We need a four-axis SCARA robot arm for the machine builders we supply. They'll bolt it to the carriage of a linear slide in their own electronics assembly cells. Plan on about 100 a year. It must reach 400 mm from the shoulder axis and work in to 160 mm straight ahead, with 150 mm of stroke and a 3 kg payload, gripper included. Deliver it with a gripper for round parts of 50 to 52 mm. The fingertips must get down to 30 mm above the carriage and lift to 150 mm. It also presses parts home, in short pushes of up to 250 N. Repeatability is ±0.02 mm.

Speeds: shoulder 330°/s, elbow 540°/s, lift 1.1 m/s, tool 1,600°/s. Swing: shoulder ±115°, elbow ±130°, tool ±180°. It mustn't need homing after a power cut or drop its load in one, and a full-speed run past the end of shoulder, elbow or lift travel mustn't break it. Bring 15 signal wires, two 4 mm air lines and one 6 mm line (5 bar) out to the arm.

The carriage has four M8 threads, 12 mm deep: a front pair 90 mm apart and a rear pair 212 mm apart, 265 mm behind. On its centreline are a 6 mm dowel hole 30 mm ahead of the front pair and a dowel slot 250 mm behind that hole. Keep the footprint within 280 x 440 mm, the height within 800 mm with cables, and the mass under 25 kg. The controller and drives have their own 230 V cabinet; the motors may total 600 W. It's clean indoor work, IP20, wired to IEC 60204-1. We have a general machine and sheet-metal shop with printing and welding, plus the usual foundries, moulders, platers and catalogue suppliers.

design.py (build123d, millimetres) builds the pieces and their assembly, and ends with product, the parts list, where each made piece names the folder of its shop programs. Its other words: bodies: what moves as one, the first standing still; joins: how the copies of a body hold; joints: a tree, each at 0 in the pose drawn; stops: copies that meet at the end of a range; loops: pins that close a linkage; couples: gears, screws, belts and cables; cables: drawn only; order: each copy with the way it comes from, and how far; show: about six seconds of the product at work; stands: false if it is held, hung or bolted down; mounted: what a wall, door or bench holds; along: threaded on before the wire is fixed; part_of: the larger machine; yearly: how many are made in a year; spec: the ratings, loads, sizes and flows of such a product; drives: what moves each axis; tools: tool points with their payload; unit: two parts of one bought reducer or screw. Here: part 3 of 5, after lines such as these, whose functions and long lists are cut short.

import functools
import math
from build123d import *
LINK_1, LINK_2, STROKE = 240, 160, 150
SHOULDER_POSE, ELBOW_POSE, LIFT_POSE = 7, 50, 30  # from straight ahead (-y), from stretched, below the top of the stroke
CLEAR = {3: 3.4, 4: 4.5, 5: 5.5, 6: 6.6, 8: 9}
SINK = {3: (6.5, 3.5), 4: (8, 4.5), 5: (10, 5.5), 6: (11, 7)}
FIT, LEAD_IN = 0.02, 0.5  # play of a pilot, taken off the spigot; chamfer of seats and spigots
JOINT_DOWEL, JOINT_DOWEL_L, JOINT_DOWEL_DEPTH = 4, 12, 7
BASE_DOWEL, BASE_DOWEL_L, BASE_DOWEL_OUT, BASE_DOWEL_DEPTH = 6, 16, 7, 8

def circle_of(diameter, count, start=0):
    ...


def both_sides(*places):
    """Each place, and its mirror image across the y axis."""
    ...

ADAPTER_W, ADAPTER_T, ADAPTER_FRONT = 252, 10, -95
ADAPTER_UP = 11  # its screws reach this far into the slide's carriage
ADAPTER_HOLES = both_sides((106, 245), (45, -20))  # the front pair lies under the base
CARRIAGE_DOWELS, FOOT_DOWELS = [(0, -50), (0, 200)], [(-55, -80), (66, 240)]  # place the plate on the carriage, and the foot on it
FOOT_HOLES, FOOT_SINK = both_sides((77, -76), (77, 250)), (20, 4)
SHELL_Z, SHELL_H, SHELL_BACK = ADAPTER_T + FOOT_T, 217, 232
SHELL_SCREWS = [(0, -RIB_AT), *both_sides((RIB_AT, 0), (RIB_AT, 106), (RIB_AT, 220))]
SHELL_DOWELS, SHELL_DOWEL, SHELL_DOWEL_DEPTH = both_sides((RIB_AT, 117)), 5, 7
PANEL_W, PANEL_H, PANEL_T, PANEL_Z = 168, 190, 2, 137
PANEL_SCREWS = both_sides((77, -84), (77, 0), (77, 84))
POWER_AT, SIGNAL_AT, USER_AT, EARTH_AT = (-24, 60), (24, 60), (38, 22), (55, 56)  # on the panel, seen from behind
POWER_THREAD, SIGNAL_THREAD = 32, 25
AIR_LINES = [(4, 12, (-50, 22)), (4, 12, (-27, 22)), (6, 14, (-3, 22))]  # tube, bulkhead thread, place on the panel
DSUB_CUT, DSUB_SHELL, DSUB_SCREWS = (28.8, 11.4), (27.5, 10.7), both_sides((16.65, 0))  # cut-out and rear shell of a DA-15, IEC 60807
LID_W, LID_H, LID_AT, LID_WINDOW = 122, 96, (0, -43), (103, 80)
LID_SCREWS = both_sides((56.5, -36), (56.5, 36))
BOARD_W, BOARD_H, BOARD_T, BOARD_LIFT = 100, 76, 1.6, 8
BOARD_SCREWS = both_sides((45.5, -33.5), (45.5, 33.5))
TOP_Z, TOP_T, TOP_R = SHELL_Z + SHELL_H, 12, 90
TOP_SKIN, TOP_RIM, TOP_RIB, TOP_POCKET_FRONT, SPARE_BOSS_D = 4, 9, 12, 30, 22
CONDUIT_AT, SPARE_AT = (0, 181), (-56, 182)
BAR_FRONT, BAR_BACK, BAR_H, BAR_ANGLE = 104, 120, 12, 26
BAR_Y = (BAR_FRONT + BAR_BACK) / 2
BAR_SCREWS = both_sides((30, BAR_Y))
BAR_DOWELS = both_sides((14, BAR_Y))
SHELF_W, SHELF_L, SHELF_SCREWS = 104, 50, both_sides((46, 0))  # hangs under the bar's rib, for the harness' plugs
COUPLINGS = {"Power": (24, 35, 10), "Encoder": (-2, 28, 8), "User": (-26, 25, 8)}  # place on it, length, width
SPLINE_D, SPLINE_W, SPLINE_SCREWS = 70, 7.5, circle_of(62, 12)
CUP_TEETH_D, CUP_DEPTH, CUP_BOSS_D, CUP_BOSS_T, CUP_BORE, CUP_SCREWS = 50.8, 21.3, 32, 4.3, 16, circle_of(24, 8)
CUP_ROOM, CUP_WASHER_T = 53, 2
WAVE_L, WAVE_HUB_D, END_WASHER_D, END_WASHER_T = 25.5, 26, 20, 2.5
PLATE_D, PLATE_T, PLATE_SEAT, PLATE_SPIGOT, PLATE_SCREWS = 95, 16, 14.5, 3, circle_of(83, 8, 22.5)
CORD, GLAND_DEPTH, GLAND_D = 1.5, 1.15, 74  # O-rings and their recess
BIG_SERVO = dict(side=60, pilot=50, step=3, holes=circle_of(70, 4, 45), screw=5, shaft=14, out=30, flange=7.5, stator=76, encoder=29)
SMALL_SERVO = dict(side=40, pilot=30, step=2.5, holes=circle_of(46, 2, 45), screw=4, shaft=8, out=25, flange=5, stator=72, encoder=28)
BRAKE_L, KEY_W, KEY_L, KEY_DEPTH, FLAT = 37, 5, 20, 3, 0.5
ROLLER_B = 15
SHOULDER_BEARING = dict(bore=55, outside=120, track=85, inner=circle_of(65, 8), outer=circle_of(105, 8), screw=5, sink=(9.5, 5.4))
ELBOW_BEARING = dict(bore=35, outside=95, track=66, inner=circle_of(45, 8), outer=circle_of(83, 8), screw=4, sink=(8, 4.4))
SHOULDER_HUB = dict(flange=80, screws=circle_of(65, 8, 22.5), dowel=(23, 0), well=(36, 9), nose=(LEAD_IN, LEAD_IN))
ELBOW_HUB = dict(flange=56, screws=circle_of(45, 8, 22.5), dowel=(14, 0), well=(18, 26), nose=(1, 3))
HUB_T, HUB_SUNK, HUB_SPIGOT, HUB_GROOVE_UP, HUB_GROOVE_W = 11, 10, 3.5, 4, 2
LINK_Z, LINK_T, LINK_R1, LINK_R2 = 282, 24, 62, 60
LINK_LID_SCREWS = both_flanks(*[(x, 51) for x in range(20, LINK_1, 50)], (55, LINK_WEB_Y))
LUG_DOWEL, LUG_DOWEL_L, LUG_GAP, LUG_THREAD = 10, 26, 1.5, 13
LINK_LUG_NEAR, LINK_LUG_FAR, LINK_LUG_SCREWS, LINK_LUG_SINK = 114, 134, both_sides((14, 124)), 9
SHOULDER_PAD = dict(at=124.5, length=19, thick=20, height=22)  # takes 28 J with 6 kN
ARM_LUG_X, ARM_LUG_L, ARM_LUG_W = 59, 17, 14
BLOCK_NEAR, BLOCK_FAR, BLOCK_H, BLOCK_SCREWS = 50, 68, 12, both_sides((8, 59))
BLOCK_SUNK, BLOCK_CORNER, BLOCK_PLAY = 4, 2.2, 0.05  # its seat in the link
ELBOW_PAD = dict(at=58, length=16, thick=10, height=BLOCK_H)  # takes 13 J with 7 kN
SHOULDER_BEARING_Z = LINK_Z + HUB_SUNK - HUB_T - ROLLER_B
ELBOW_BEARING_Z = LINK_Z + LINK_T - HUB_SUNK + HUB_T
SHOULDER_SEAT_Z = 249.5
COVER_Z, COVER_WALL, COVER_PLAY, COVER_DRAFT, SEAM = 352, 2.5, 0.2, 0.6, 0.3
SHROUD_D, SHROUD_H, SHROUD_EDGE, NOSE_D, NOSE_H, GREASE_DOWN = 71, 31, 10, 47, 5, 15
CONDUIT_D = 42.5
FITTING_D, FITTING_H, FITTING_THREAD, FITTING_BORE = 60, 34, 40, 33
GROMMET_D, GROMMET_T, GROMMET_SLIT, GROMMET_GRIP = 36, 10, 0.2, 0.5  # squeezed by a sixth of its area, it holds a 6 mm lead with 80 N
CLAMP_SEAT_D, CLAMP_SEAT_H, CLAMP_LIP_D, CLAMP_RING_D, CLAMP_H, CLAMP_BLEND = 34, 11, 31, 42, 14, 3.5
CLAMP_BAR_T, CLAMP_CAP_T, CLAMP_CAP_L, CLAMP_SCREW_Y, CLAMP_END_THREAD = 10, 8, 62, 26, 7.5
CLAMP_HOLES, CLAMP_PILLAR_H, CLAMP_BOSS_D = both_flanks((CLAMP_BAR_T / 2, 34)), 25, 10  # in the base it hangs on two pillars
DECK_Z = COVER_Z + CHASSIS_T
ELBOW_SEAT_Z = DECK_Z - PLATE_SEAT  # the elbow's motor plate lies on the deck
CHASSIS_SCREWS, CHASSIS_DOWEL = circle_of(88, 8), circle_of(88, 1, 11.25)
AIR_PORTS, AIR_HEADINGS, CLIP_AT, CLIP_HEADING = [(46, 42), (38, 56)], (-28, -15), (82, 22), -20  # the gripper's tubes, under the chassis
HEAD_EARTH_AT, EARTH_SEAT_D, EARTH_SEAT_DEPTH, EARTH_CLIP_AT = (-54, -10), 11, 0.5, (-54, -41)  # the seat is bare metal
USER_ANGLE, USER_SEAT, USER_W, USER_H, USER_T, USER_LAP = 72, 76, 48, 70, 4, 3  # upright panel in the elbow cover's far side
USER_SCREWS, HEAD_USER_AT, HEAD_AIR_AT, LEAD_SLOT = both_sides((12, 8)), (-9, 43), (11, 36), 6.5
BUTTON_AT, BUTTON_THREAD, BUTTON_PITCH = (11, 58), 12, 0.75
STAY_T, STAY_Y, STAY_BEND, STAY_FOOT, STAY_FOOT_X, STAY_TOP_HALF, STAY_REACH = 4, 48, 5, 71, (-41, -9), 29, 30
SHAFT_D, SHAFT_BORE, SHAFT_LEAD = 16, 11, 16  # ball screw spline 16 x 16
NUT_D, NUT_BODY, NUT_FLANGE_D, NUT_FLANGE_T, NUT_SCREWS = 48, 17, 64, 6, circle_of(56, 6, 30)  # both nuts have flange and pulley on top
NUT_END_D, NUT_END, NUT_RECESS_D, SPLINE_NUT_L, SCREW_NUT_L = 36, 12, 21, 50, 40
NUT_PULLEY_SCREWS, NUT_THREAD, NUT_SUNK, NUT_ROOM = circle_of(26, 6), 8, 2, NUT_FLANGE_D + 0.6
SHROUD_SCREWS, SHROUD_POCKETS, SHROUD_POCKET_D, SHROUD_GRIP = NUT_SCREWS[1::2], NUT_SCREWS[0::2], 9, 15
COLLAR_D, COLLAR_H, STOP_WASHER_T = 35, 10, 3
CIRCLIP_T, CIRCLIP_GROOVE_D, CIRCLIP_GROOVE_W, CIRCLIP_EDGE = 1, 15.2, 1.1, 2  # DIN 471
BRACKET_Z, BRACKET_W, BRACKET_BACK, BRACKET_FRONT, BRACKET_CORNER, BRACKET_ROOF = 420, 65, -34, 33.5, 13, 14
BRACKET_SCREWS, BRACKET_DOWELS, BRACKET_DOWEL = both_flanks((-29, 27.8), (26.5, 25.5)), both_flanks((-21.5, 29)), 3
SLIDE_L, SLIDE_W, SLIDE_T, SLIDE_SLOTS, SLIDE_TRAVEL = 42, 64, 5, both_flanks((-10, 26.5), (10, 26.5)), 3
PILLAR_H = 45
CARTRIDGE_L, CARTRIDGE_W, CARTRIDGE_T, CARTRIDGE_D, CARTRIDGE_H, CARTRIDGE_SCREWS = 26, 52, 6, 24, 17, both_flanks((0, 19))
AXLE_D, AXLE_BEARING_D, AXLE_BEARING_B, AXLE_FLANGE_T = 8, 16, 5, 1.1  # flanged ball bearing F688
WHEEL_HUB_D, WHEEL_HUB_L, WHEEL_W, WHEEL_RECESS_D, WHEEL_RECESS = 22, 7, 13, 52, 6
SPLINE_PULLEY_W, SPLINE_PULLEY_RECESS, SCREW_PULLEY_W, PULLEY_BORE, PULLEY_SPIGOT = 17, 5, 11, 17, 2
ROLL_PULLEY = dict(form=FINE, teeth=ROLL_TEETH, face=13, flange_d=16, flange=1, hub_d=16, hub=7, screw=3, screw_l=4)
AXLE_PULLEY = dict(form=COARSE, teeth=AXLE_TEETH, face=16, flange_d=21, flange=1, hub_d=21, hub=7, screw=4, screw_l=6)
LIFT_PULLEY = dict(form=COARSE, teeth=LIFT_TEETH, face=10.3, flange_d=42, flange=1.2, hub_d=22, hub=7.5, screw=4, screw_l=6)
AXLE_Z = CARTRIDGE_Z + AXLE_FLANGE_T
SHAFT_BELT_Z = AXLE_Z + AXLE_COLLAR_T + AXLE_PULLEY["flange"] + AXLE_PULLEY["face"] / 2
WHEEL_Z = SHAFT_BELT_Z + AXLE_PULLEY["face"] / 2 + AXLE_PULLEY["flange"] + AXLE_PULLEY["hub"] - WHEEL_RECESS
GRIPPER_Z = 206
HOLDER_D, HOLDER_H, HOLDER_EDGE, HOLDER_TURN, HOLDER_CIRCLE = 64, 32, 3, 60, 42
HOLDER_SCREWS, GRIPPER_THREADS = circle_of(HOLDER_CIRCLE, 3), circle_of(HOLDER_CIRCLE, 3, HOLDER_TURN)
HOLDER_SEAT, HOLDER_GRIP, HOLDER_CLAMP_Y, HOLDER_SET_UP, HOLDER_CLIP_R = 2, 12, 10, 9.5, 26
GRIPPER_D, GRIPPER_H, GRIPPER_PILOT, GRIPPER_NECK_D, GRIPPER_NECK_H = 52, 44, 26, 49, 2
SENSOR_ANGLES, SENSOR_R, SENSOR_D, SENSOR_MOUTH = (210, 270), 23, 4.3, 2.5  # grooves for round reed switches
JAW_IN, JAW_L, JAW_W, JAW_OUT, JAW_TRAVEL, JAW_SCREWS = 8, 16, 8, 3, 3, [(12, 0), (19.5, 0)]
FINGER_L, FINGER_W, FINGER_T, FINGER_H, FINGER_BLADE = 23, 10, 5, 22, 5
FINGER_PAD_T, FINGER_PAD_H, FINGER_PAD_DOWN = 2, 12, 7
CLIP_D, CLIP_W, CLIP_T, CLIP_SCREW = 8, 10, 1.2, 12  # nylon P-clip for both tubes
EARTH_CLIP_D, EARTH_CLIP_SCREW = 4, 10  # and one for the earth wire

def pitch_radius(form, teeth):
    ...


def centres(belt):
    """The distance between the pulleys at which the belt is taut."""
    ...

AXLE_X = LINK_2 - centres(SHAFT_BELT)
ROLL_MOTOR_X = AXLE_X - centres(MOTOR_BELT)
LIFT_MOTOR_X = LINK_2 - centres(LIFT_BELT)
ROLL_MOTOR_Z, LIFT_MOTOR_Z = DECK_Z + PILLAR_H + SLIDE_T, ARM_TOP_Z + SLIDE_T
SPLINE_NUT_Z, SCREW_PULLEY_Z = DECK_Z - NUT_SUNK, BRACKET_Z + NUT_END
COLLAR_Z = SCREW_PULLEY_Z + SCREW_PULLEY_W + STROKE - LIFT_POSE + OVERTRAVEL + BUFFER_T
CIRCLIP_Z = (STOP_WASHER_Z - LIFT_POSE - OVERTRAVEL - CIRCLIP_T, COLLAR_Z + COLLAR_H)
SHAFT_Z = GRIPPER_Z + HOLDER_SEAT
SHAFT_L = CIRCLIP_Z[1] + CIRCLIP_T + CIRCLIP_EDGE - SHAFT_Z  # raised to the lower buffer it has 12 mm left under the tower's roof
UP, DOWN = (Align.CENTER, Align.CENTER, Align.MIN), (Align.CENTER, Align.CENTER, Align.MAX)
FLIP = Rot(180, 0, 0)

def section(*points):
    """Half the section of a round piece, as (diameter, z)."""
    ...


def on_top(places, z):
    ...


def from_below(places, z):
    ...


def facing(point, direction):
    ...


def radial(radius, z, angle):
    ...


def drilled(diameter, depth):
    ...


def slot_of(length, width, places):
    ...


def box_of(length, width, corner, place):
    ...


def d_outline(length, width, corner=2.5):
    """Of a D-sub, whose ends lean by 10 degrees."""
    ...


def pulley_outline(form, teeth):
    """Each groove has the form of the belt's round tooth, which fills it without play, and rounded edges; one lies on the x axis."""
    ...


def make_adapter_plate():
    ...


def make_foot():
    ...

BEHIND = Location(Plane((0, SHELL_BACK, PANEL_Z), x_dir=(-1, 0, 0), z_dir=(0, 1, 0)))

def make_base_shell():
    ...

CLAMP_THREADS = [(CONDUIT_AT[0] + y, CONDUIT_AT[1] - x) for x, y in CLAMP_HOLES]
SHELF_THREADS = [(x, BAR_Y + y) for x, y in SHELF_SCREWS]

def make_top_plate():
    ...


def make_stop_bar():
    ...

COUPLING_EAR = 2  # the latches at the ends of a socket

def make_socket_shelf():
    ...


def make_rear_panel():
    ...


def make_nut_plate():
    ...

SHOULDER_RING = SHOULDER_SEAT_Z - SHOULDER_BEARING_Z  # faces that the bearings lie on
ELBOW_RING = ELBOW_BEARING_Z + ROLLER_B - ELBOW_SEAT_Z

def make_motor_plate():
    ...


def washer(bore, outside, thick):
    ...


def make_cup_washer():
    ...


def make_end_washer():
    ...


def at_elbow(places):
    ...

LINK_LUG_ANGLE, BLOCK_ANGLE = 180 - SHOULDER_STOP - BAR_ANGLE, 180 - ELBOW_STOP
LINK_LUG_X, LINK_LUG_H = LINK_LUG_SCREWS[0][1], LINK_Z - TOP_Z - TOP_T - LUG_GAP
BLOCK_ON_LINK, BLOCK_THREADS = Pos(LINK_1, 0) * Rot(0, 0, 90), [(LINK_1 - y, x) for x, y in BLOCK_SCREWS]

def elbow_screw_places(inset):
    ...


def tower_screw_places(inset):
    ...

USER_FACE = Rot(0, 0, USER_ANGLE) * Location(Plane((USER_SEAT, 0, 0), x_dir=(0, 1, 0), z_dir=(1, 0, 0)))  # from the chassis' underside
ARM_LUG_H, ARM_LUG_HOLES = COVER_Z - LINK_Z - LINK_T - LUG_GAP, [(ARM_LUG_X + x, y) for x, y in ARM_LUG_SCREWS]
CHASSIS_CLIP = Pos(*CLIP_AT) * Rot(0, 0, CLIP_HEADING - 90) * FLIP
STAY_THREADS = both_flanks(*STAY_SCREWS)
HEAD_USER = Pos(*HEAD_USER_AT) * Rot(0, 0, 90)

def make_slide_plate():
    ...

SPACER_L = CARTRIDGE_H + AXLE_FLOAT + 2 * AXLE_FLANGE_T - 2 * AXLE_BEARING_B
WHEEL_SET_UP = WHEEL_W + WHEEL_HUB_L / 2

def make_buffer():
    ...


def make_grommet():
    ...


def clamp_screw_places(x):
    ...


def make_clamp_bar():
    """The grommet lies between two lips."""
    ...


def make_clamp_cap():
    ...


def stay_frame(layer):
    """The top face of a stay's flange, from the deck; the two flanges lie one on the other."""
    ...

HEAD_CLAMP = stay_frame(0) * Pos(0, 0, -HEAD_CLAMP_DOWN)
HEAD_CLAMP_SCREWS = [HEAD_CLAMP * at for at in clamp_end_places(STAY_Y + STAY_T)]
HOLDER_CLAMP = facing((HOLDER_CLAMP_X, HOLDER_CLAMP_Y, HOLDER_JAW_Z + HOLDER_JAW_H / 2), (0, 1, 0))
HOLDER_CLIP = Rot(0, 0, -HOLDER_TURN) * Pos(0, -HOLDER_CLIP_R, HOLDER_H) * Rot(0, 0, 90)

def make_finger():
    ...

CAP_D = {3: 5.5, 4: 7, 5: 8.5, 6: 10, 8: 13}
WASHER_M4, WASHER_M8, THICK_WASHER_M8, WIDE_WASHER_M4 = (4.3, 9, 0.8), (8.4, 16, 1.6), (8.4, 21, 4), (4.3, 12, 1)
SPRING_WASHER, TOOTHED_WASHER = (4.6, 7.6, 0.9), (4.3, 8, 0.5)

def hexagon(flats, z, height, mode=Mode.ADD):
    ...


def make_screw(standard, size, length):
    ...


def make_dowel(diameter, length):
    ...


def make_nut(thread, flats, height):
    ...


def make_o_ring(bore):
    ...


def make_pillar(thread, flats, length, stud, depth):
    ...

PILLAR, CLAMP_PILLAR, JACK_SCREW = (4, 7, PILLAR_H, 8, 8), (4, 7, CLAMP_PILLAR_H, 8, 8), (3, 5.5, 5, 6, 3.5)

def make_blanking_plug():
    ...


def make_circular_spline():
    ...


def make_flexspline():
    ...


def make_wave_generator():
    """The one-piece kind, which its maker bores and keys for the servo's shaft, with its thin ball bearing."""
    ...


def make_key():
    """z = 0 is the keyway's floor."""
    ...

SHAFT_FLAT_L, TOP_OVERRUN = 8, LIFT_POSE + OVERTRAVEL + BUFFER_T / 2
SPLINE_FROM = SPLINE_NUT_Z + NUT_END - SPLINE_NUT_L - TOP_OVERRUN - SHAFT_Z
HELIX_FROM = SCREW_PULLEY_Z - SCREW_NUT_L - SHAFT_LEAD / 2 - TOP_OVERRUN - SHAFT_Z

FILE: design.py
def make_shaft():
    """Hollow. The ball screw's groove and the four spline grooves begin where their nuts need them, and all run out at the top."""
    groove, turns = 1.3, math.ceil((SHAFT_L - HELIX_FROM + 2) / SHAFT_LEAD)
    path = Helix(SHAFT_LEAD, SHAFT_LEAD, SHAFT_D / 2 + 0.5)
    with BuildPart() as turn:
        with BuildSketch(Plane(path @ 0, z_dir=path % 0)):
            Circle(groove)
        sweep(path=path, is_frenet=True)
    with BuildPart() as shaft:
        Cylinder(SHAFT_D / 2, SHAFT_L, align=UP)
        chamfer(shaft.edges().filter_by(GeomType.CIRCLE), LEAD_IN)
        Hole(SHAFT_BORE / 2)
        for k in range(turns):
            add(Pos(0, 0, HELIX_FROM + k * SHAFT_LEAD) * Rot(0, 0, 45) * turn.part, mode=Mode.SUBTRACT)
        with on_top(circle_of(SHAFT_D + 1.2, 4, 45), SHAFT_L):
            drilled(2 * groove + 0.4, SHAFT_L - SPLINE_FROM)
        for z in CIRCLIP_Z:
            low = z + (CIRCLIP_T - CIRCLIP_GROOVE_W) / 2 - SHAFT_Z
            add(Pos(0, 0, low) * washer(CIRCLIP_GROOVE_D, 2 * SHAFT_D, CIRCLIP_GROOVE_W), mode=Mode.SUBTRACT)
        with Locations(Rot(0, 0, HOLDER_TURN) * Pos(0, SHAFT_D - FLAT, HOLDER_SET_UP - HOLDER_SEAT)):
            Box(SHAFT_D, SHAFT_D, SHAFT_FLAT_L, mode=Mode.SUBTRACT)
    return shaft.part


COLLAR_SCREW = facing((12.5, 3.5, COLLAR_H / 2), (0, 1, 0))


def make_collar():
    with BuildPart() as collar:
        add(washer(SHAFT_D, COLLAR_D, COLLAR_H))
        with Locations((COLLAR_D / 2, 0, 0)):
            Box(COLLAR_D, 1.5, COLLAR_H, align=UP, mode=Mode.SUBTRACT)
        with Locations(COLLAR_SCREW):
            Cylinder(3.75, COLLAR_D, align=UP, mode=Mode.SUBTRACT)
            drilled(CLEAR[4], 3.5)
            drilled(4, COLLAR_D)
    return collar.part


def make_belt(belt):
    """The driven pulley turns about the origin, the driver lies toward -x; z = 0 is the belt's middle."""
    form, span = belt["form"], centres(belt)
    r1, r2 = (pitch_radius(form, belt[k]) for k in ("driven", "driver"))
    leave = math.pi / 2 + math.asin((r1 - r2) / span)
    run, length = span * math.sin(leave), belt["teeth"] * form["pitch"]

    def point(s, h):
        s %= length
        if s > length / 2:
            x, y = point(length - s, h)
            return x, -y
        straight = min(max(s - r1 * leave, 0), run)
        if straight < run:
            turn = min(s / r1, leave)
            return (r1 + h) * math.cos(turn) - straight * math.sin(leave), (r1 + h) * math.sin(turn) + straight * math.cos(leave)
        turn = leave + (s - r1 * leave - run) / r2
        return (r2 + h) * math.cos(turn) - span, (r2 + h) * math.sin(turn)

    tooth = [(-u, depth) for u, depth in reversed(form["tooth"])] + form["tooth"]
    corners = [point(s, form["back"]) for s in (-r1 * leave, 0, r1 * leave, r1 * leave + run, length / 2, -r1 * leave - run)]
    with BuildSketch(Plane.XY.offset(-belt["width"] / 2)) as loop:
        with BuildLine():
            ThreePointArc(*corners[:3])
            Line(*corners[2:4])
            ThreePointArc(*corners[3:])
            Line(corners[5], corners[0])
        make_face()
        Polygon(*[point(k * form["pitch"] + u, -form["land"] - depth) for k in range(belt["teeth"]) for u, depth in tooth], align=None,
                mode=Mode.SUBTRACT)
    with BuildPart() as band:
        extrude(loop.sketch, belt["width"])
    return band.part


def pulley_screws(pulley, radii):
    """Two set screws in the hub; the first meets the shaft's flat."""
    return [radial(r, pulley["face"] / 2 + pulley["flange"] + pulley["hub"] / 2, angle) for r, angle in zip(radii, (0, 90))]


def make_motor_pulley(pulley):
    """z = 0 is the middle of its teeth."""
    half = pulley["face"] / 2
    with BuildPart() as wheel:
        extrude(pulley_outline(pulley["form"], pulley["teeth"]), half, both=True)
        with Locations((0, 0, half), (0, 0, -half - pulley["flange"])):
            Cylinder(pulley["flange_d"] / 2, pulley["flange"], align=UP)
        with Locations((0, 0, half + pulley["flange"])):
            Cylinder(pulley["hub_d"] / 2, pulley["hub"], align=UP)
        Hole(SMALL_SERVO["shaft"] / 2)
        with Locations(*pulley_screws(pulley, [pulley["hub_d"] / 2] * 2)):
            drilled(pulley["screw"], pulley["hub_d"] / 2)
    return wheel.part


# ---- Bought: servos. z = 0 is the flange's face, the shaft points to -z and the sockets to -x.

MOTOR_FACE = PLATE_SEAT + PLATE_T
SHAFT_SHOULDER, END_SCREW_DEPTH = MOTOR_FACE - WAVE_L, 12
KEY_SEAT = Pos(BIG_SERVO["shaft"] / 2 - KEY_DEPTH, 0, 2 + KEY_L / 2 - BIG_SERVO["out"]) * Rot(0, 90, 0)
SOCKET_OUT, SOCKET_W, SOCKET_H = 3, 16, 11


def servo_outline(servo):
    """A square, with its corners cleared for the screws."""
    side = servo["side"]
    corner = servo["holes"][0][0] - CAP_D[servo["screw"]] / 2 - 0.7
    with BuildSketch() as plan:
        Rectangle(side, side)
        with GridLocations(2 * corner + side, 2 * corner + side, 2, 2):
            RectangleRounded(side, side, CAP_D[servo["screw"]] / 2, mode=Mode.SUBTRACT)
    return plan.sketch


def socket_heights(servo, brake=0):
    """Of the power socket and the encoder's."""
    cap = servo["stator"] + brake
    return (cap - 14, cap + 14) if servo is BIG_SERVO else (cap + 7, cap + 21)


def add_sockets(servo, heights):
    with Locations(*[(-servo["side"] / 2, 0, z) for z in heights]):
        Box(2 * SOCKET_OUT, SOCKET_W, SOCKET_H)


def rotor_section(servo, play=0):
    shaft, core, end = servo["shaft"] + 2 * play, servo["side"] / 2 + 10 * play, servo["stator"]
    return [(shaft + 1, 14 - 20 * play), (core, 14 - 20 * play), (core, end - 14 + 20 * play), (shaft - 2, end - 14 + 20 * play),
            (shaft - 2, end - 2 + 20 * play), (0, end - 2 + 20 * play)]


def make_stator(servo):
    with BuildPart() as stator:
        extrude(box_of(servo["side"], servo["side"], servo["side"] / 12, (0, 0)), servo["flange"])
        extrude(servo_outline(servo), servo["stator"])
        Cylinder(servo["pilot"] / 2, servo["step"], align=DOWN)
        revolve(section((0, -servo["step"]), (servo["shaft"] + 1.05, -servo["step"]), *rotor_section(servo, 0.025)), Axis.Z, mode=Mode.SUBTRACT)
        with on_top(servo["holes"], servo["flange"]):
            drilled(CLEAR[servo["screw"]], servo["flange"])
        if servo is BIG_SERVO:
            add_sockets(servo, socket_heights(servo)[:1])
    return stator.part


def make_rotor(servo):
    shaft, out = servo["shaft"], servo["out"]
    shoulder = SHAFT_SHOULDER if servo is BIG_SERVO else servo["step"]
    with BuildPart() as rotor:
        revolve(section((0, -out), (shaft - 1, -out), (shaft, LEAD_IN - out), (shaft, -shoulder), (shaft + 1, -shoulder), *rotor_section(servo)),
                Axis.Z)
        if servo is BIG_SERVO:
            add(KEY_SEAT * make_key(), mode=Mode.SUBTRACT)
            with from_below([(0, 0)], -out):
                drilled(5, END_SCREW_DEPTH)
        else:
            with Locations((shaft - FLAT, 0, -out)):
                Box(shaft, shaft, out - 4, align=UP, mode=Mode.SUBTRACT)
    return rotor.part


def make_brake():
    with BuildPart() as brake:
        extrude(Pos(0, 0, SMALL_SERVO["stator"]) * servo_outline(SMALL_SERVO), BRAKE_L)
    return brake.part


def make_encoder(servo, brake=0):
    with BuildPart() as cap:
        extrude(Pos(0, 0, servo["stator"] + brake) * servo_outline(servo), servo["encoder"])
        chamfer(cap.edges().group_by(Axis.Z)[-1], 0.8)
        add_sockets(servo, socket_heights(servo, brake)[servo is BIG_SERVO:])
    return cap.part


PLUG_L, PLUG_BOOT, ANGLED_PLUGS = 9, 5, (17, 6)


def make_straight_plug():
    """z = 0 lies on its socket."""
    with BuildPart() as plug:
        extrude(box_of(SOCKET_H, SOCKET_W, 2, (0, 0)), PLUG_L)
        Cylinder(4, PLUG_L + PLUG_BOOT, align=UP)
    return plug.part


def make_angled_plug(reach):
    """Its lead leaves along +x, this far from the socket."""
    with BuildPart() as plug:
        extrude(box_of(SOCKET_H, SOCKET_W, 2, (0, 0)), reach + 5)
        with Locations(Pos(0, 0, reach) * Rot(0, 90, 0)):
            Cylinder(4, SOCKET_H / 2 + PLUG_BOOT, align=UP)
    return plug.part


def sockets(motor, servo, brake=0):
    return [motor * Pos(-servo["side"] / 2 - SOCKET_OUT, 0, z) * Rot(0, -90, 0) for z in socket_heights(servo, brake)]


# ---- Bought: connectors, air fittings and the gripper. z = 0 is the seat, and +z is the side that one sees, but the gripper hangs below its seat.

FITTING_THREAD_L, CONDUIT_SOCKET = 14, 20
LOCK_NUTS = {12: (15, 2.5), 14: (17, 3), SIGNAL_THREAD: (30, 3.5), POWER_THREAD: (36, 4), FITTING_THREAD: (46, 5)}
CONNECTOR_BACK, BULKHEAD_BACK, DSUB_FLANGE, DSUB_BACK = 14, 18, 1, 11
PUSH_IN = {4: (10, 16.7)}  # tube: across flats, height
ELBOW_AXIS, ELBOW_REACH, BUTTON_BACK, BUTTON_TAGS = 12, 18.5, 23, both_sides((2.5, 0))


def make_conduit_fitting():
    floor = FITTING_H - CONDUIT_SOCKET
    with BuildPart() as fitting:
        revolve(section((FITTING_BORE, -FITTING_THREAD_L), (FITTING_THREAD, -FITTING_THREAD_L), (FITTING_THREAD, 0), (FITTING_D - 4, 0),
                        (FITTING_D - 4, 7), (FITTING_D - 9, 9), (FITTING_D - 9, 13),
                        (FITTING_D, 14), (FITTING_D, FITTING_H - 2), (FITTING_D - 4, FITTING_H), (CONDUIT_D + 0.5, FITTING_H),
                        (CONDUIT_D + 0.5, floor), (FITTING_BORE, floor)), Axis.Z)
        with on_top(circle_of(FITTING_D + 4, 16), FITTING_H):
            drilled(7, FITTING_H - 17)
    return fitting.part


def make_round_connector(thread, contacts):
    with BuildPart() as shell:
        revolve(section((0, -CONNECTOR_BACK), (thread, -CONNECTOR_BACK), (thread, 0), (thread + 6, 0), (thread + 6, 3), (thread - 2, 3),
                        (thread - 2, 18), (thread - 5, 18), (thread - 5, 7), (0, 7)), Axis.Z)
        with Locations((0, thread / 2 - 3, 7)):
            Box(2.5, 2, 11, align=UP)
        with on_top([at for diameter, count in contacts for at in circle_of(diameter, count, 15)], 7):
            Cylinder(0.6, 8, align=UP)
    return shell.part


def make_d_sub():
    with BuildPart() as socket:
        extrude(box_of(39.2, 12.5, 1, (0, 0)), DSUB_FLANGE)
        extrude(d_outline(*DSUB_SHELL), -DSUB_BACK)
        with BuildSketch():
            shell = Trapezoid(24.7, 7.9, 80)
            fillet(shell.vertices(), 2.4)
        extrude(amount=DSUB_FLANGE + 6)
        with on_top([(2.74 * (k - (count - 1) / 2), y) for count, y in ((8, -1.42), (7, 1.42)) for k in range(count)], DSUB_FLANGE + 6):
            drilled(1.1, 5)
        with on_top(DSUB_SCREWS, DSUB_FLANGE):
            drilled(3.1, DSUB_FLANGE)
    return socket.part


COUPLING_BACK, COUPLING_FRONT, COUPLING_PLUG = 10, 10, 12


def make_shelf_socket(length, width):
    """Pushed into the shelf from its wires' side, until the two latches spring out in front."""
    end, ear = length / 2, COUPLING_EAR
    with BuildPart() as socket:
        with Locations((0, 0, COUPLING_FRONT)):
            Box(width, length, COUPLING_FRONT + COUPLING_BACK, align=DOWN)
        with Locations((0, 0, -PANEL_T)):
            Box(width, length + 4 * ear, 2, align=DOWN)
            Box(width, length + 2 * ear, PANEL_T / 2, align=UP)
        with BuildSketch(Plane.YZ):
            Polygon((end, COUPLING_FRONT), (end, COUPLING_FRONT - 2), (end + ear - 0.2, 0), (end + ear + 0.8, 0), (end + 0.6, COUPLING_FRONT),
                    align=None)
            mirror(about=Plane.YZ)
        extrude(amount=width / 4, both=True)
    return socket.part


def make_harness_plug(length, width):
    """z = 0 lies on its socket, which its latch hooks over."""
    with BuildPart() as plug:
        Box(width, length, COUPLING_PLUG, align=UP)
        with Locations((width / 2 + 1, 0, COUPLING_PLUG - 2)):
            Box(2, 5, COUPLING_PLUG + 2, align=DOWN)
    return plug.part


def make_bulkhead(tube, thread):
    with BuildPart() as union:
        hexagon(thread + 2, 0, 4)
        revolve(section((0, -BULKHEAD_BACK), (tube + 4, -BULKHEAD_BACK), (tube + 4, 2 - BULKHEAD_BACK), (thread, 2 - BULKHEAD_BACK), (thread, 0),
                        (tube + 6, 0), (tube + 6, 9), (tube + 4, 9), (tube + 4, 11), (0, 11)), Axis.Z)
        Hole(tube / 2 + 0.1)
    return union.part


def make_push_in(tube):
    flats, height = PUSH_IN[tube]
    with BuildPart() as fitting:
        hexagon(flats, 0, 4)
        revolve(section((0, -4), (5, -4), (5, 0), (flats - 0.2, 0), (flats - 0.2, height - 2.8), (flats - 1.4, height - 2.2),
                        (tube + 2, height - 2.2), (tube + 2, height - 1.1),
                        (tube + 4, height - 1.1), (tube + 4, height), (0, height)), Axis.Z)
        Hole(1.25)
        with Locations((0, 0, height)):
            drilled(tube + 0.2, height - 2)
    return fitting.part


def make_push_in_elbow():
    with BuildPart() as elbow:
        hexagon(8, 0, 4)
        revolve(section((0, -4), (5, -4), (5, 4), (10.5, 4), (10.5, ELBOW_AXIS + 4.5), (8, ELBOW_AXIS + 5.5), (0, ELBOW_AXIS + 5.5)), Axis.Z)
        with Locations(Pos(0, 0, ELBOW_AXIS) * Rot(0, 90, 0)):
            Cylinder(4.9, ELBOW_REACH - 2.2, align=UP)
            Cylinder(4, ELBOW_REACH, align=UP)
            Cylinder(2.1, ELBOW_REACH, align=UP, mode=Mode.SUBTRACT)
        with Locations((0, 0, ELBOW_AXIS)):
            drilled(2.5, ELBOW_AXIS + 4)
    return elbow.part


def make_button():
    with BuildPart() as button:
        revolve(section((0, -18), (10, -18), (10, -12), (BUTTON_THREAD, -12), (BUTTON_THREAD, 0), (14, 0), (14, 0.7), (12.4, 1.5), (9.4, 1.5),
                        (9.4, 0.5), (9, 0.5), (9, 1.8), (0, 1.8)), Axis.Z)
        with on_top(BUTTON_TAGS, -18):
            Box(0.5, 2.2, BUTTON_BACK - 18, align=DOWN)
    return button.part


TAG_T, TAG_L, EARTH_NUT = 0.8, 16, (4, 7, 3.2)


def make_earth_tag():
    with BuildPart() as tag:
        extrude(slot_of(TAG_L, 7.5, [(TAG_L / 2 - 3.75, 0)]), TAG_T)
        Hole(4.3 / 2)
        with Locations(Pos(TAG_L - 8, 0, 2.2) * Rot(0, 90, 0)):
            Cylinder(2, 8, align=UP)
    return tag.part


JAW_ANGLES, JAW_NECK, JAW_FOOT = (0, 120, 240), 4, (10, 12, 3.5)
PISTON_D, ROD_D, CAM_PIN_D, CAM_PIN_L, CAM_LUG, CAM_PIN_AT = 32, 10, 2.5, 9, 3, (12.5, -30)
GRIPPER_PORTS = [radial(GRIPPER_D / 2 - 1, z, angle) for z, angle in ((-7.5, -38), (-19.5, -15))]

def make_gripper():
    length, width, height = JAW_FOOT
    with BuildPart() as body:
        revolve(section((0, -GRIPPER_H), (GRIPPER_D - 2, -GRIPPER_H), (GRIPPER_D, 1 - GRIPPER_H), (GRIPPER_D, -GRIPPER_NECK_H),
                        (GRIPPER_NECK_D, -GRIPPER_NECK_H), (GRIPPER_NECK_D, 0), (GRIPPER_PILOT, 0), (GRIPPER_PILOT, -2.5), (0, -2.5)), Axis.Z)
        with on_top(GRIPPER_THREADS, 0):
            drilled(4, 10)
        with Locations(*[Rot(0, 0, angle) * Pos(SENSOR_R, 0) for angle in SENSOR_ANGLES]):
            drilled(SENSOR_D, GRIPPER_H)
            Box(SENSOR_D, SENSOR_MOUTH, GRIPPER_H, align=(Align.MIN, Align.CENTER, Align.MAX), mode=Mode.SUBTRACT)
        with Locations(*[Rot(0, 0, angle) for angle in JAW_ANGLES]):
            with Locations((JAW_IN + GRIPPER_D / 2, 0, -GRIPPER_H)):
                Box(GRIPPER_D, JAW_W + 0.06, JAW_NECK, align=UP, mode=Mode.SUBTRACT)
            with Locations((JAW_IN + (JAW_L + JAW_TRAVEL) / 2 - 1, 0, JAW_NECK - GRIPPER_H)):
                Box(length + JAW_TRAVEL, width + 0.06, height + 0.06, align=UP, mode=Mode.SUBTRACT)
        with Locations(*GRIPPER_PORTS):
            Cylinder(6, 2, align=UP, mode=Mode.SUBTRACT)
            drilled(5, 6)
            drilled(2, 12)
        bore, rod, floor = PISTON_D + 0.06, ROD_D + 0.06, JAW_NECK + height + 0.06 - GRIPPER_H
        revolve(section((0, -5), (bore, -5), (bore, -21), (rod, -21), (rod, -23), (40, -23), (40, floor), (0, floor)), Axis.Z, mode=Mode.SUBTRACT)
    return body.part


def make_piston():
    """Three forks with slots at 45 degrees drive the jaws apart as it goes down."""
    (x, z), half = CAM_PIN_AT, JAW_TRAVEL / 2
    with BuildSketch(Plane.XZ) as slot:
        with Locations((x + half, z + half)):
            SlotCenterToCenter(JAW_TRAVEL * math.sqrt(2) + 0.5, CAM_PIN_D + 0.05, rotation=45)
    with BuildPart() as fork:
        with Locations((9.5, 0, z + 2)):
            Box(19, CAM_PIN_L, 9)
        with Locations((19, 0, z)):
            Box(19, CAM_LUG + 0.1, 20, mode=Mode.SUBTRACT)
        extrude(slot.sketch, CAM_PIN_L, both=True, mode=Mode.SUBTRACT)
    with BuildPart() as piston:
        revolve(section((0, -10), (PISTON_D, -10), (PISTON_D, -14.5), (ROD_D, -14.5), (ROD_D, z), (0, z)), Axis.Z)
        with PolarLocations(0, len(JAW_ANGLES)):
            add(fork.part)
    return piston.part


def make_jaw():
    """z = 0 is the face for the finger."""
    length, width, height = JAW_FOOT
    with BuildPart() as jaw:
        with Locations((JAW_IN + JAW_L / 2, 0, 0)):
            Box(JAW_L, JAW_W, JAW_OUT + JAW_NECK - 0.03, align=UP)
        with Locations((JAW_IN + JAW_L / 2 - 1, 0, JAW_OUT + JAW_NECK + 0.03)):
            Box(length, width, height, align=UP)
            Box(length, JAW_W, 1, align=DOWN)
        with Locations((CAM_PIN_AT[0], 0, CAM_PIN_AT[1] + GRIPPER_H + JAW_OUT)):
            with Locations((0, 0, 2.5)):
                Box(5, CAM_LUG, 10, align=DOWN)
            Cylinder(CAM_PIN_D / 2, CAM_PIN_L, rotation=(90, 0, 0))
        with from_below(JAW_SCREWS, 0):
            drilled(3, 6.5)
    return jaw.part


# ---- Frames

BASE = Pos(0, 0, ADAPTER_UP)
LINK = BASE * Rot(0, 0, SHOULDER_POSE - 90)
ARM = LINK * Pos(LINK_1, 0, 0) * Rot(0, 0, ELBOW_POSE)
QUILL = ARM * Pos(LINK_2, 0, 0)


def up(z):
    return Pos(0, 0, z)


def spread(frame, places, z=0, turn=Location()):
    return [frame * Pos(x, y, z) * turn for x, y in places]


def untwisted(frame):
    """The same place and heading, with x kept toward the product's x."""
    heading = Plane(frame).z_dir
    return Location(Plane(frame.position, (Vector(1, 0, 0) - heading * heading.X).normalized(), heading))


SHOULDER = BASE * up(SHOULDER_SEAT_Z) * FLIP * Rot(0, 0, 90)  # circular spline, housing and motor
SHOULDER_OUT = LINK * up(SHOULDER_SEAT_Z) * FLIP  # flexspline and hub
ELBOW = ARM * up(ELBOW_SEAT_Z)
ELBOW_OUT = LINK * Pos(LINK_1, 0, ELBOW_SEAT_Z)
SHOULDER_MOTOR, ELBOW_MOTOR = SHOULDER * up(MOTOR_FACE), ELBOW * up(MOTOR_FACE)
ROLL_MOTOR, LIFT_MOTOR = ARM * Pos(ROLL_MOTOR_X, 0, ROLL_MOTOR_Z), ARM * Pos(LIFT_MOTOR_X, 0, LIFT_MOTOR_Z)
AXLE = ARM * Pos(AXLE_X, 0, 0)
SPLINE_NUT, SCREW_NUT, SHROUD = QUILL * up(SPLINE_NUT_Z), QUILL * up(BRACKET_Z), QUILL * up(COVER_Z)
SPLINE_PULLEY_Z = SPLINE_NUT_Z + NUT_END - SPLINE_PULLEY_RECESS
MOTOR_BELT_Z, LIFT_BELT_Z = WHEEL_Z + WHEEL_W / 2, SCREW_PULLEY_Z + SCREW_PULLEY_W / 2
ROLL_DRIVE, LIFT_DRIVE = ARM * Pos(ROLL_MOTOR_X, 0, MOTOR_BELT_Z), ARM * Pos(LIFT_MOTOR_X, 0, LIFT_BELT_Z) * FLIP
AXLE_DRIVE = AXLE * up(SHAFT_BELT_Z)
AXLE_BEARINGS = [AXLE * up(AXLE_Z) * FLIP, AXLE * up(AXLE_Z - SPACER_L - 2 * AXLE_BEARING_B)]
AXLE_END = AXLE_BEARINGS[1] * FLIP
COLLAR = QUILL * up(COLLAR_Z)
GRIPPER = QUILL * up(GRIPPER_Z)
HOLDER = GRIPPER * Rot(0, 0, HOLDER_TURN)
JAWS = [GRIPPER * Rot(0, 0, angle) * up(-GRIPPER_H - JAW_OUT) for angle in JAW_ANGLES]
GRIPPER_ELBOWS = [GRIPPER * port * Rot(0, 0, -60) for port in GRIPPER_PORTS]
BACK = BASE * BEHIND
PANEL = BACK * up(PANEL_T)
LID = PANEL * Pos(*LID_AT)
BOARD = LID * up(PANEL_T - BOARD_LIFT) * FLIP
EARTH = BACK * Pos(*EARTH_AT) * FLIP * Rot(0, 0, 90)
EARTH_SEATS = [EARTH, ARM * Pos(*HEAD_EARTH_AT, DECK_Z - EARTH_SEAT_DEPTH) * Rot(0, 0, -90)]
EARTH_LOCKED = TAG_T + SPRING_WASHER[2]
EARTH_TAGS = [EARTH * up(TOOTHED_WASHER[2]), EARTH * up(TOOTHED_WASHER[2] + EARTH_LOCKED + EARTH_NUT[2]) * Rot(0, 0, 180),
              EARTH_SEATS[1] * up(TOOTHED_WASHER[2])]
EARTH_CLIP = ARM * Pos(*EARTH_CLIP_AT, DECK_Z)
USER_BACK = ARM * up(COVER_Z) * USER_FACE
USER_PANEL = USER_BACK * up(USER_T)
D_SUBS = [PANEL * Pos(*USER_AT), USER_PANEL * HEAD_USER]
LARGE_BULKHEADS = [PANEL * Pos(*AIR_LINES[2][2]), USER_PANEL * Pos(*HEAD_AIR_AT)]
SHELF = BASE * Pos(0, BAR_Y, TOP_Z - PILLAR_H - PANEL_T)
SHELF_SOCKETS = {name: SHELF * Pos(x, 0) * FLIP for name, (x, *_) in COUPLINGS.items()}
FITTINGS = [BASE * Pos(*CONDUIT_AT, TOP_Z + TOP_T), ARM * up(DECK_Z) * stay_frame(0)]
CLAMPS = [BASE * Pos(*CONDUIT_AT, TOP_Z - CLAMP_PILLAR_H - CLAMP_H / 2) * Rot(0, 0, -90), ARM * up(DECK_Z) * HEAD_CLAMP]
CLAMP_CAPS = [at * Rot(0, 0, 180) for at in CLAMPS]
GROMMETS = [untwisted(at * turn) for at, turn in zip(CLAMPS, (Location(), FLIP))]  # z runs the way from the base to the head
BUTTON = USER_PANEL * Pos(*BUTTON_AT)
PORTS_IN = spread(ARM, AIR_PORTS, DECK_Z)
PORTS_OUT = [at * Rot(0, 0, heading) * FLIP for at, heading in zip(spread(ARM, AIR_PORTS, COVER_Z), AIR_HEADINGS)]
CLIPS = [ARM * up(COVER_Z) * CHASSIS_CLIP, HOLDER * HOLDER_CLIP, EARTH_CLIP]
CLIP_WASHERS = [at * Pos(x, 0, 2 * CLIP_T) for at, x in zip(CLIPS, (CLIP_SCREW, CLIP_SCREW, EARTH_CLIP_SCREW))]
HUB_FACES = [at * up(ring - ROLLER_B - HUB_T) * FLIP for at, ring in ((SHOULDER_OUT, SHOULDER_RING), (ELBOW_OUT, ELBOW_RING))]
LINK_LUG = LINK * up(LINK_Z - LINK_LUG_H) * Rot(0, 0, -90)
BLOCK = LINK * up(LINK_Z + LINK_T - BLOCK_SUNK) * BLOCK_ON_LINK
SHOULDER_PADS = [LINK_LUG * Rot(0, 0, 90 + side * LINK_LUG_ANGLE) * Pos(SHOULDER_PAD["at"], -side * SHOULDER_PAD["thick"] / 2) for side in (-1, 1)]
ELBOW_PADS = [BLOCK * Rot(0, 0, 90 + side * BLOCK_ANGLE) * Pos(ELBOW_PAD["at"], -side * (ARM_LUG_W + ELBOW_PAD["thick"]) / 2, BLOCK_SUNK)
              for side in (-1, 1)]
FINGER_PADS = [at * Pos(JAW_IN + FINGER_L - FINGER_BLADE, 0, -FINGER_PAD_DOWN - FINGER_PAD_H / 2) * Rot(0, -90, 0) for at in JAWS]
SLIDE_WASHERS = spread(ROLL_MOTOR, SLIDE_SLOTS) + spread(LIFT_MOTOR, SLIDE_SLOTS)
CARTRIDGE_WASHERS = spread(AXLE, CARTRIDGE_SCREWS, COVER_Z, FLIP)
BIG_PLUGS = list(zip(sockets(SHOULDER_MOTOR, BIG_SERVO), sockets(ELBOW_MOTOR, BIG_SERVO)))
ROLL_PLUGS, LIFT_PLUGS = sockets(ROLL_MOTOR, SMALL_SERVO), sockets(LIFT_MOTOR, SMALL_SERVO, BRAKE_L)
DOWEL_L, BRACKET_DOWEL_L = 12, 10
CUP_SEAT = CUP_BOSS_T - CUP_DEPTH
SMALL_SHAFT_R = SMALL_SERVO["shaft"] / 2


def gearing_screws(joint, fixed, output, bearing, hub_face):
    size = bearing["screw"]
    return {
        f"{joint} hub screw": (CAP, size, 16, spread(hub_face, bearing["inner"], -SINK[size][1])),
        f"{joint} cup screw": (CAP, 3, 14, spread(output, CUP_SCREWS, CUP_SEAT + CUP_WASHER_T)),
        f"{joint} spline screw": (CAP, 3, 14, spread(fixed, SPLINE_SCREWS, SPLINE_W)),
        f"{joint} end screw": (CAP, 5, 12, [fixed * up(-END_WASHER_T) * FLIP]),
        f"{joint} motor screw": (CAP, 5, 16, spread(fixed, BIG_SERVO["holes"], MOTOR_FACE + BIG_SERVO["flange"])),
        f"{joint} plate screw": (CAP, 4, 20, spread(fixed, PLATE_SCREWS, MOTOR_FACE - SINK[4][1])),
    }


def pulley_set_screws(frame, pulley):
    tops = [SMALL_SHAFT_R - flat + pulley["screw_l"] for flat in (FLAT, 0)]
    return SET, pulley["screw"], pulley["screw_l"], [frame * at for at in pulley_screws(pulley, tops)]


# Cap screws are class 12.9. All but those of the covers, the panel and the earth are set with threadlocker, which also seals the
# threads that go through a bearing's inner ring. Each earth joint has a toothed washer on bare metal and a spring washer on every tag (IEC 60204-1).
CAP, DOME, SUNK, SET = "ISO4762", "ISO7380", "ISO10642", "ISO4026"
SCREWS = {  # standard, thread, length, places
    "Adapter screw": (CAP, 8, THICK_WASHER_M8[2] + ADAPTER_T + ADAPTER_UP, spread(BASE, ADAPTER_HOLES, ADAPTER_T + THICK_WASHER_M8[2])),
    "Foot screw": (CAP, 8, 25, spread(BASE, FOOT_HOLES, SHELL_Z - FOOT_SINK[1] + WASHER_M8[2])),
    "Shell screw": (CAP, 6, 25, spread(BASE, SHELL_SCREWS, ADAPTER_T + SINK[6][1], FLIP)),
    "Top screw": (CAP, 5, 16, spread(BASE, SHELL_SCREWS, TOP_Z + TOP_T - SINK[5][1])),
    "Stop bar screw": (CAP, 5, 16, spread(BASE, BAR_SCREWS, TOP_Z + TOP_T + BAR_H - SINK[5][1])),
    "Shelf screw": (DOME, 4, 8, spread(SHELF, SHELF_SCREWS, 0, FLIP)),
    "Panel screw": (DOME, 4, 8, spread(PANEL, PANEL_SCREWS)),
    "Lid screw": (DOME, 3, 6, spread(LID, LID_SCREWS, PANEL_T)),
    "Board screw": (DOME, 3, 6, spread(BOARD, BOARD_SCREWS, BOARD_T)),
    "Earth screw": (DOME, 4, 16, [PANEL * Pos(*EARTH_AT)]),
    "Chassis earth screw": (DOME, 4, 10, [EARTH_TAGS[2] * up(EARTH_LOCKED)]),
    "Base clamp screw": (CAP, 4, 20, spread(CLAMPS[0], CLAMP_HOLES, -CLAMP_H / 2, FLIP)),
    "Head clamp screw": (CAP, 4, 10, [ARM * up(DECK_Z) * at for at in HEAD_CLAMP_SCREWS]),
    "Clamp cap screw": (CAP, 4, 16, [cap * at for cap in CLAMP_CAPS for at in clamp_screw_places(CLAMP_CAP_T)]),
    "Shoulder bearing screw": (CAP, 5, 30, spread(BASE, SHOULDER_BEARING["outer"], SHOULDER_BEARING_Z + ROLLER_B - SHOULDER_BEARING["sink"][1])),
    "Shoulder link screw": (CAP, 5, 16, spread(LINK, SHOULDER_HUB["screws"], LINK_Z + LINK_T - SINK[5][1])),
    **gearing_screws("Shoulder", SHOULDER, SHOULDER_OUT, SHOULDER_BEARING, HUB_FACES[0]),
    "Link lid screw": (SUNK, 4, 12, spread(LINK, LINK_LID_SCREWS, LINK_Z, FLIP)),
    "Shoulder lug screw": (CAP, 6, 30, spread(LINK_LUG, LINK_LUG_SCREWS, LINK_LUG_SINK, FLIP)),
    "Stop block screw": (CAP, 5, 20, spread(BLOCK, BLOCK_SCREWS, BLOCK_SUNK + BLOCK_H - SINK[5][1])),
    "Elbow link screw": (CAP, 4, 16, spread(LINK, at_elbow(ELBOW_HUB["screws"]), LINK_Z + SINK[4][1], FLIP)),
    "Elbow bearing screw": (CAP, 4, 20, spread(ARM, ELBOW_BEARING["outer"], ELBOW_BEARING_Z + ELBOW_BEARING["sink"][1], FLIP)),
    **gearing_screws("Elbow", ELBOW, ELBOW_OUT, ELBOW_BEARING, HUB_FACES[1]),
    "Chassis screw": (CAP, 4, 20, spread(ARM, CHASSIS_SCREWS, DECK_Z - SINK[4][1])),
    "Elbow lug screw": (CAP, 6, 20, spread(ARM, ARM_LUG_HOLES, DECK_Z - SINK[6][1])),
    "User panel screw": (DOME, 4, 10, spread(USER_PANEL, USER_SCREWS)),
    "Clip screw": (DOME, 4, 10, [at * up(WASHER_M4[2]) for at in CLIP_WASHERS]),
    "Spline nut screw": (CAP, 4, 20, spread(SHROUD, SHROUD_POCKETS, 0, FLIP)),
    "Shroud screw": (CAP, 4, 35, spread(SHROUD, SHROUD_SCREWS, -SHROUD_GRIP, FLIP)),
    "Grease port screw": (SET, 4, 5, [SHROUD * radial(SHROUD_D / 2 - 0.3, -GREASE_DOWN, -90)]),
    "Spline pulley screw": (CAP, 3, 14, spread(QUILL, NUT_PULLEY_SCREWS, SPLINE_PULLEY_Z + SPLINE_PULLEY_W - SINK[3][1])),
    "Cartridge screw": (CAP, 4, 20, [at * up(WASHER_M4[2]) for at in CARTRIDGE_WASHERS]),
    "Axle screw": (DOME, 4, 8, [AXLE_END * up(WIDE_WASHER_M4[2])]),
    "Axle set screw": pulley_set_screws(AXLE_DRIVE, AXLE_PULLEY),
    "Wheel set screw": (SET, 4, 6, [AXLE * radial(AXLE_D / 2 - flat + 6, WHEEL_Z + WHEEL_SET_UP, angle) for flat, angle in ((FLAT, 0), (0, 90))]),
    "Bracket screw": (CAP, 4, 20, spread(QUILL, BRACKET_SCREWS, COVER_Z + SINK[4][1], FLIP)),
    "Screw nut screw": (CAP, 4, 14, spread(SCREW_NUT, NUT_SCREWS, NUT_FLANGE_T)),
    "Screw pulley screw": (CAP, 3, 14, spread(SCREW_NUT, NUT_PULLEY_SCREWS, NUT_END + SCREW_PULLEY_W - SINK[3][1])),
    "Roll motor screw": (CAP, 4, 10, spread(ROLL_MOTOR, SMALL_SERVO["holes"], SMALL_SERVO["flange"])),
    "Lift motor screw": (CAP, 4, 10, spread(LIFT_MOTOR, SMALL_SERVO["holes"], SMALL_SERVO["flange"])),
    "Roll set screw": pulley_set_screws(ROLL_DRIVE, ROLL_PULLEY),
    "Lift set screw": pulley_set_screws(LIFT_DRIVE, LIFT_PULLEY),
    "Slide screw": (CAP, 4, 12, [at * up(WASHER_M4[2]) for at in SLIDE_WASHERS]),
    "Stay screw": (CAP, 4, 12, spread(ARM, STAY_THREADS, DECK_Z + STAY_T)),
    "Tower screw": (DOME, 4, 8, [ARM * up(COVER_Z) * at for at in tower_screw_places(0)]),
    "Cover screw": (DOME, 3, 8, [ARM * up(COVER_Z) * at for at in elbow_screw_places(0)]),
    "Collar screw": (CAP, 4, 12, [COLLAR * COLLAR_SCREW]),
    "Holder set screw": (SET, 6, 20, [HOLDER * radial(SHAFT_D / 2 - FLAT + 20, HOLDER_SET_UP, 90)]),
    "Holder clamp screw": (CAP, 5, 25, [HOLDER * HOLDER_CLAMP]),
    "Gripper screw": (CAP, 4, 20, spread(HOLDER, HOLDER_SCREWS, HOLDER_GRIP)),
    "Finger screw": (CAP, 3, 10, [at for jaw in JAWS for at in spread(jaw, JAW_SCREWS, -FINGER_T, FLIP)]),
}


def screws(name):
    return [at * make_screw(*SCREWS[name][:3]) for at in SCREWS[name][3]]


if __name__ == "__main__":
    spline, cup, wave, key, plate = make_circular_spline(), make_flexspline(), make_wave_generator(), make_key(), make_motor_plate()
    big_stator, big_rotor, big_encoder = make_stator(BIG_SERVO), make_rotor(BIG_SERVO), make_encoder(BIG_SERVO)
    small_stator, small_rotor = make_stator(SMALL_SERVO), make_rotor(SMALL_SERVO)
    cup_washer, end_washer, slide_plate, buffer = make_cup_washer(), make_end_washer(), make_slide_plate(), make_buffer()
    plug, power_plug, encoder_plug = make_straight_plug(), *map(make_angled_plug, ANGLED_PLUGS)
    o_ring, small_washer, finger = make_o_ring(SPLINE_D), washer(*WASHER_M4), make_finger()
    base_dowel, joint_dowel = make_dowel(BASE_DOWEL, BASE_DOWEL_L), make_dowel(JOINT_DOWEL, JOINT_DOWEL_L)
    lug_dowel, conduit_nut = make_dowel(LUG_DOWEL, LUG_DOWEL_L), make_nut(FITTING_THREAD, *LOCK_NUTS[FITTING_THREAD])
    hub_o_ring = make_o_ring(SHOULDER_BEARING["bore"] - 2 * CORD)
    assembly = Compound(children=[
        BASE * make_adapter_plate(),  # Adapter plate-1
        *[at * base_dowel for at in spread(BASE, CARRIAGE_DOWELS, -BASE_DOWEL_OUT)],  # Carriage dowel
        *[at * base_dowel for at in spread(BASE, FOOT_DOWELS, ADAPTER_T + BASE_DOWEL_OUT, FLIP)],  # Foot dowel
        *[at * washer(*THICK_WASHER_M8) for at in spread(BASE, ADAPTER_HOLES, ADAPTER_T)],  # Adapter washer
        *screws("Adapter screw"),  # Adapter screw
        BASE * up(ADAPTER_T) * make_foot(),  # Foot-1
        *[at * washer(*WASHER_M8) for at in spread(BASE, FOOT_HOLES, SHELL_Z - FOOT_SINK[1])],  # Foot washer
        *screws("Foot screw"),  # Foot screw
        BASE * up(SHELL_Z) * make_base_shell(),  # Base shell-1
        *[at * make_dowel(SHELL_DOWEL, DOWEL_L) for z in (SHELL_Z, TOP_Z) for at in spread(BASE, SHELL_DOWELS, z - DOWEL_L / 2)],  # Shell dowel
        *screws("Shell screw"),  # Shell screw
        BASE * up(TOP_Z) * make_top_plate(),  # Top plate-1
        *screws("Top screw"),  # Top screw
        BASE * up(TOP_Z + TOP_T) * make_stop_bar(),  # Stop bar-1
        *[at * base_dowel for at in spread(BASE, BAR_DOWELS, TOP_Z + TOP_T + BASE_DOWEL_OUT, FLIP)],  # Stop bar dowel
        *screws("Stop bar screw"),  # Stop bar screw
        BASE * Pos(*SPARE_AT, TOP_Z + TOP_T) * make_blanking_plug(),  # Blanking plug-1
        *[at * make_conduit_fitting() for at in FITTINGS],  # Conduit fitting
        *[at * up(-wall) * FLIP * conduit_nut for at, wall in zip(FITTINGS, (TOP_SKIN, 2 * STAY_T))],  # Conduit nut
        *[at * make_pillar(*CLAMP_PILLAR) for at in spread(BASE, CLAMP_THREADS, TOP_Z, FLIP)],  # Clamp pillar
        *[at * make_clamp_bar() for at in CLAMPS],  # Clamp bar
        *screws("Base clamp screw"),  # Base clamp screw
        *[at * up(-GROMMET_T / 2) * make_grommet() for at in GROMMETS],  # Grommet
        *[at * make_clamp_cap() for at in CLAMP_CAPS],  # Clamp cap
        *screws("Clamp cap screw"),  # Clamp cap screw
        *[at * make_pillar(*PILLAR) for at in spread(BASE, SHELF_THREADS, TOP_Z, FLIP)],  # Shelf pillar
        SHELF * make_socket_shelf(),  # Socket shelf-1
        *screws("Shelf screw"),  # Shelf screw
        SHELF_SOCKETS["Power"] * make_shelf_socket(*COUPLINGS["Power"][1:]),  # Power socket-1
        SHELF_SOCKETS["Encoder"] * make_shelf_socket(*COUPLINGS["Encoder"][1:]),  # Encoder socket-1
        SHELF_SOCKETS["User"] * make_shelf_socket(*COUPLINGS["User"][1:]),  # User socket-1
        SHELF_SOCKETS["Power"] * up(COUPLING_FRONT) * make_harness_plug(*COUPLINGS["Power"][1:]),  # Power harness plug-1
        SHELF_SOCKETS["Encoder"] * up(COUPLING_FRONT) * make_harness_plug(*COUPLINGS["Encoder"][1:]),  # Encoder harness plug-1
        SHELF_SOCKETS["User"] * up(COUPLING_FRONT) * make_harness_plug(*COUPLINGS["User"][1:]),  # User harness plug-1

        BACK * make_rear_panel(),  # Rear panel-1
        *screws("Panel screw"),  # Panel screw
        PANEL * Pos(*POWER_AT) * make_round_connector(POWER_THREAD, [(19, 13), (10, 7)]),  # Power connector-1
        BACK * Pos(*POWER_AT) * FLIP * make_nut(POWER_THREAD, *LOCK_NUTS[POWER_THREAD]),  # Power connector nut-1
        PANEL * Pos(*SIGNAL_AT) * make_round_connector(SIGNAL_THREAD, [(13.5, 11), (7, 6)]),  # Encoder connector-1
        BACK * Pos(*SIGNAL_AT) * FLIP * make_nut(SIGNAL_THREAD, *LOCK_NUTS[SIGNAL_THREAD]),  # Encoder connector nut-1
        *[at * make_d_sub() for at in D_SUBS],  # User connector
        *[at * make_pillar(*JACK_SCREW) for socket in D_SUBS for at in spread(socket, DSUB_SCREWS, DSUB_FLANGE)],  # Jack screw
        BACK * Pos(*USER_AT) * Rot(0, 180, 0) * make_nut_plate(),  # Nut plate-1
        *[PANEL * Pos(*at) * make_bulkhead(tube, thread) for tube, thread, at in AIR_LINES[:2]],  # Small bulkhead
        *[BACK * Pos(*at) * FLIP * make_nut(thread, *LOCK_NUTS[thread]) for _, thread, at in AIR_LINES[:2]],  # Small bulkhead nut
        *[at * make_bulkhead(*AIR_LINES[2][:2]) for at in LARGE_BULKHEADS],  # Large bulkhead
        *[at * up(-wall) * FLIP * make_nut(14, *LOCK_NUTS[14]) for at, wall in zip(LARGE_BULKHEADS, (PANEL_T, USER_T))],  # Large bulkhead nut

        *screws("Earth screw"),  # Earth screw
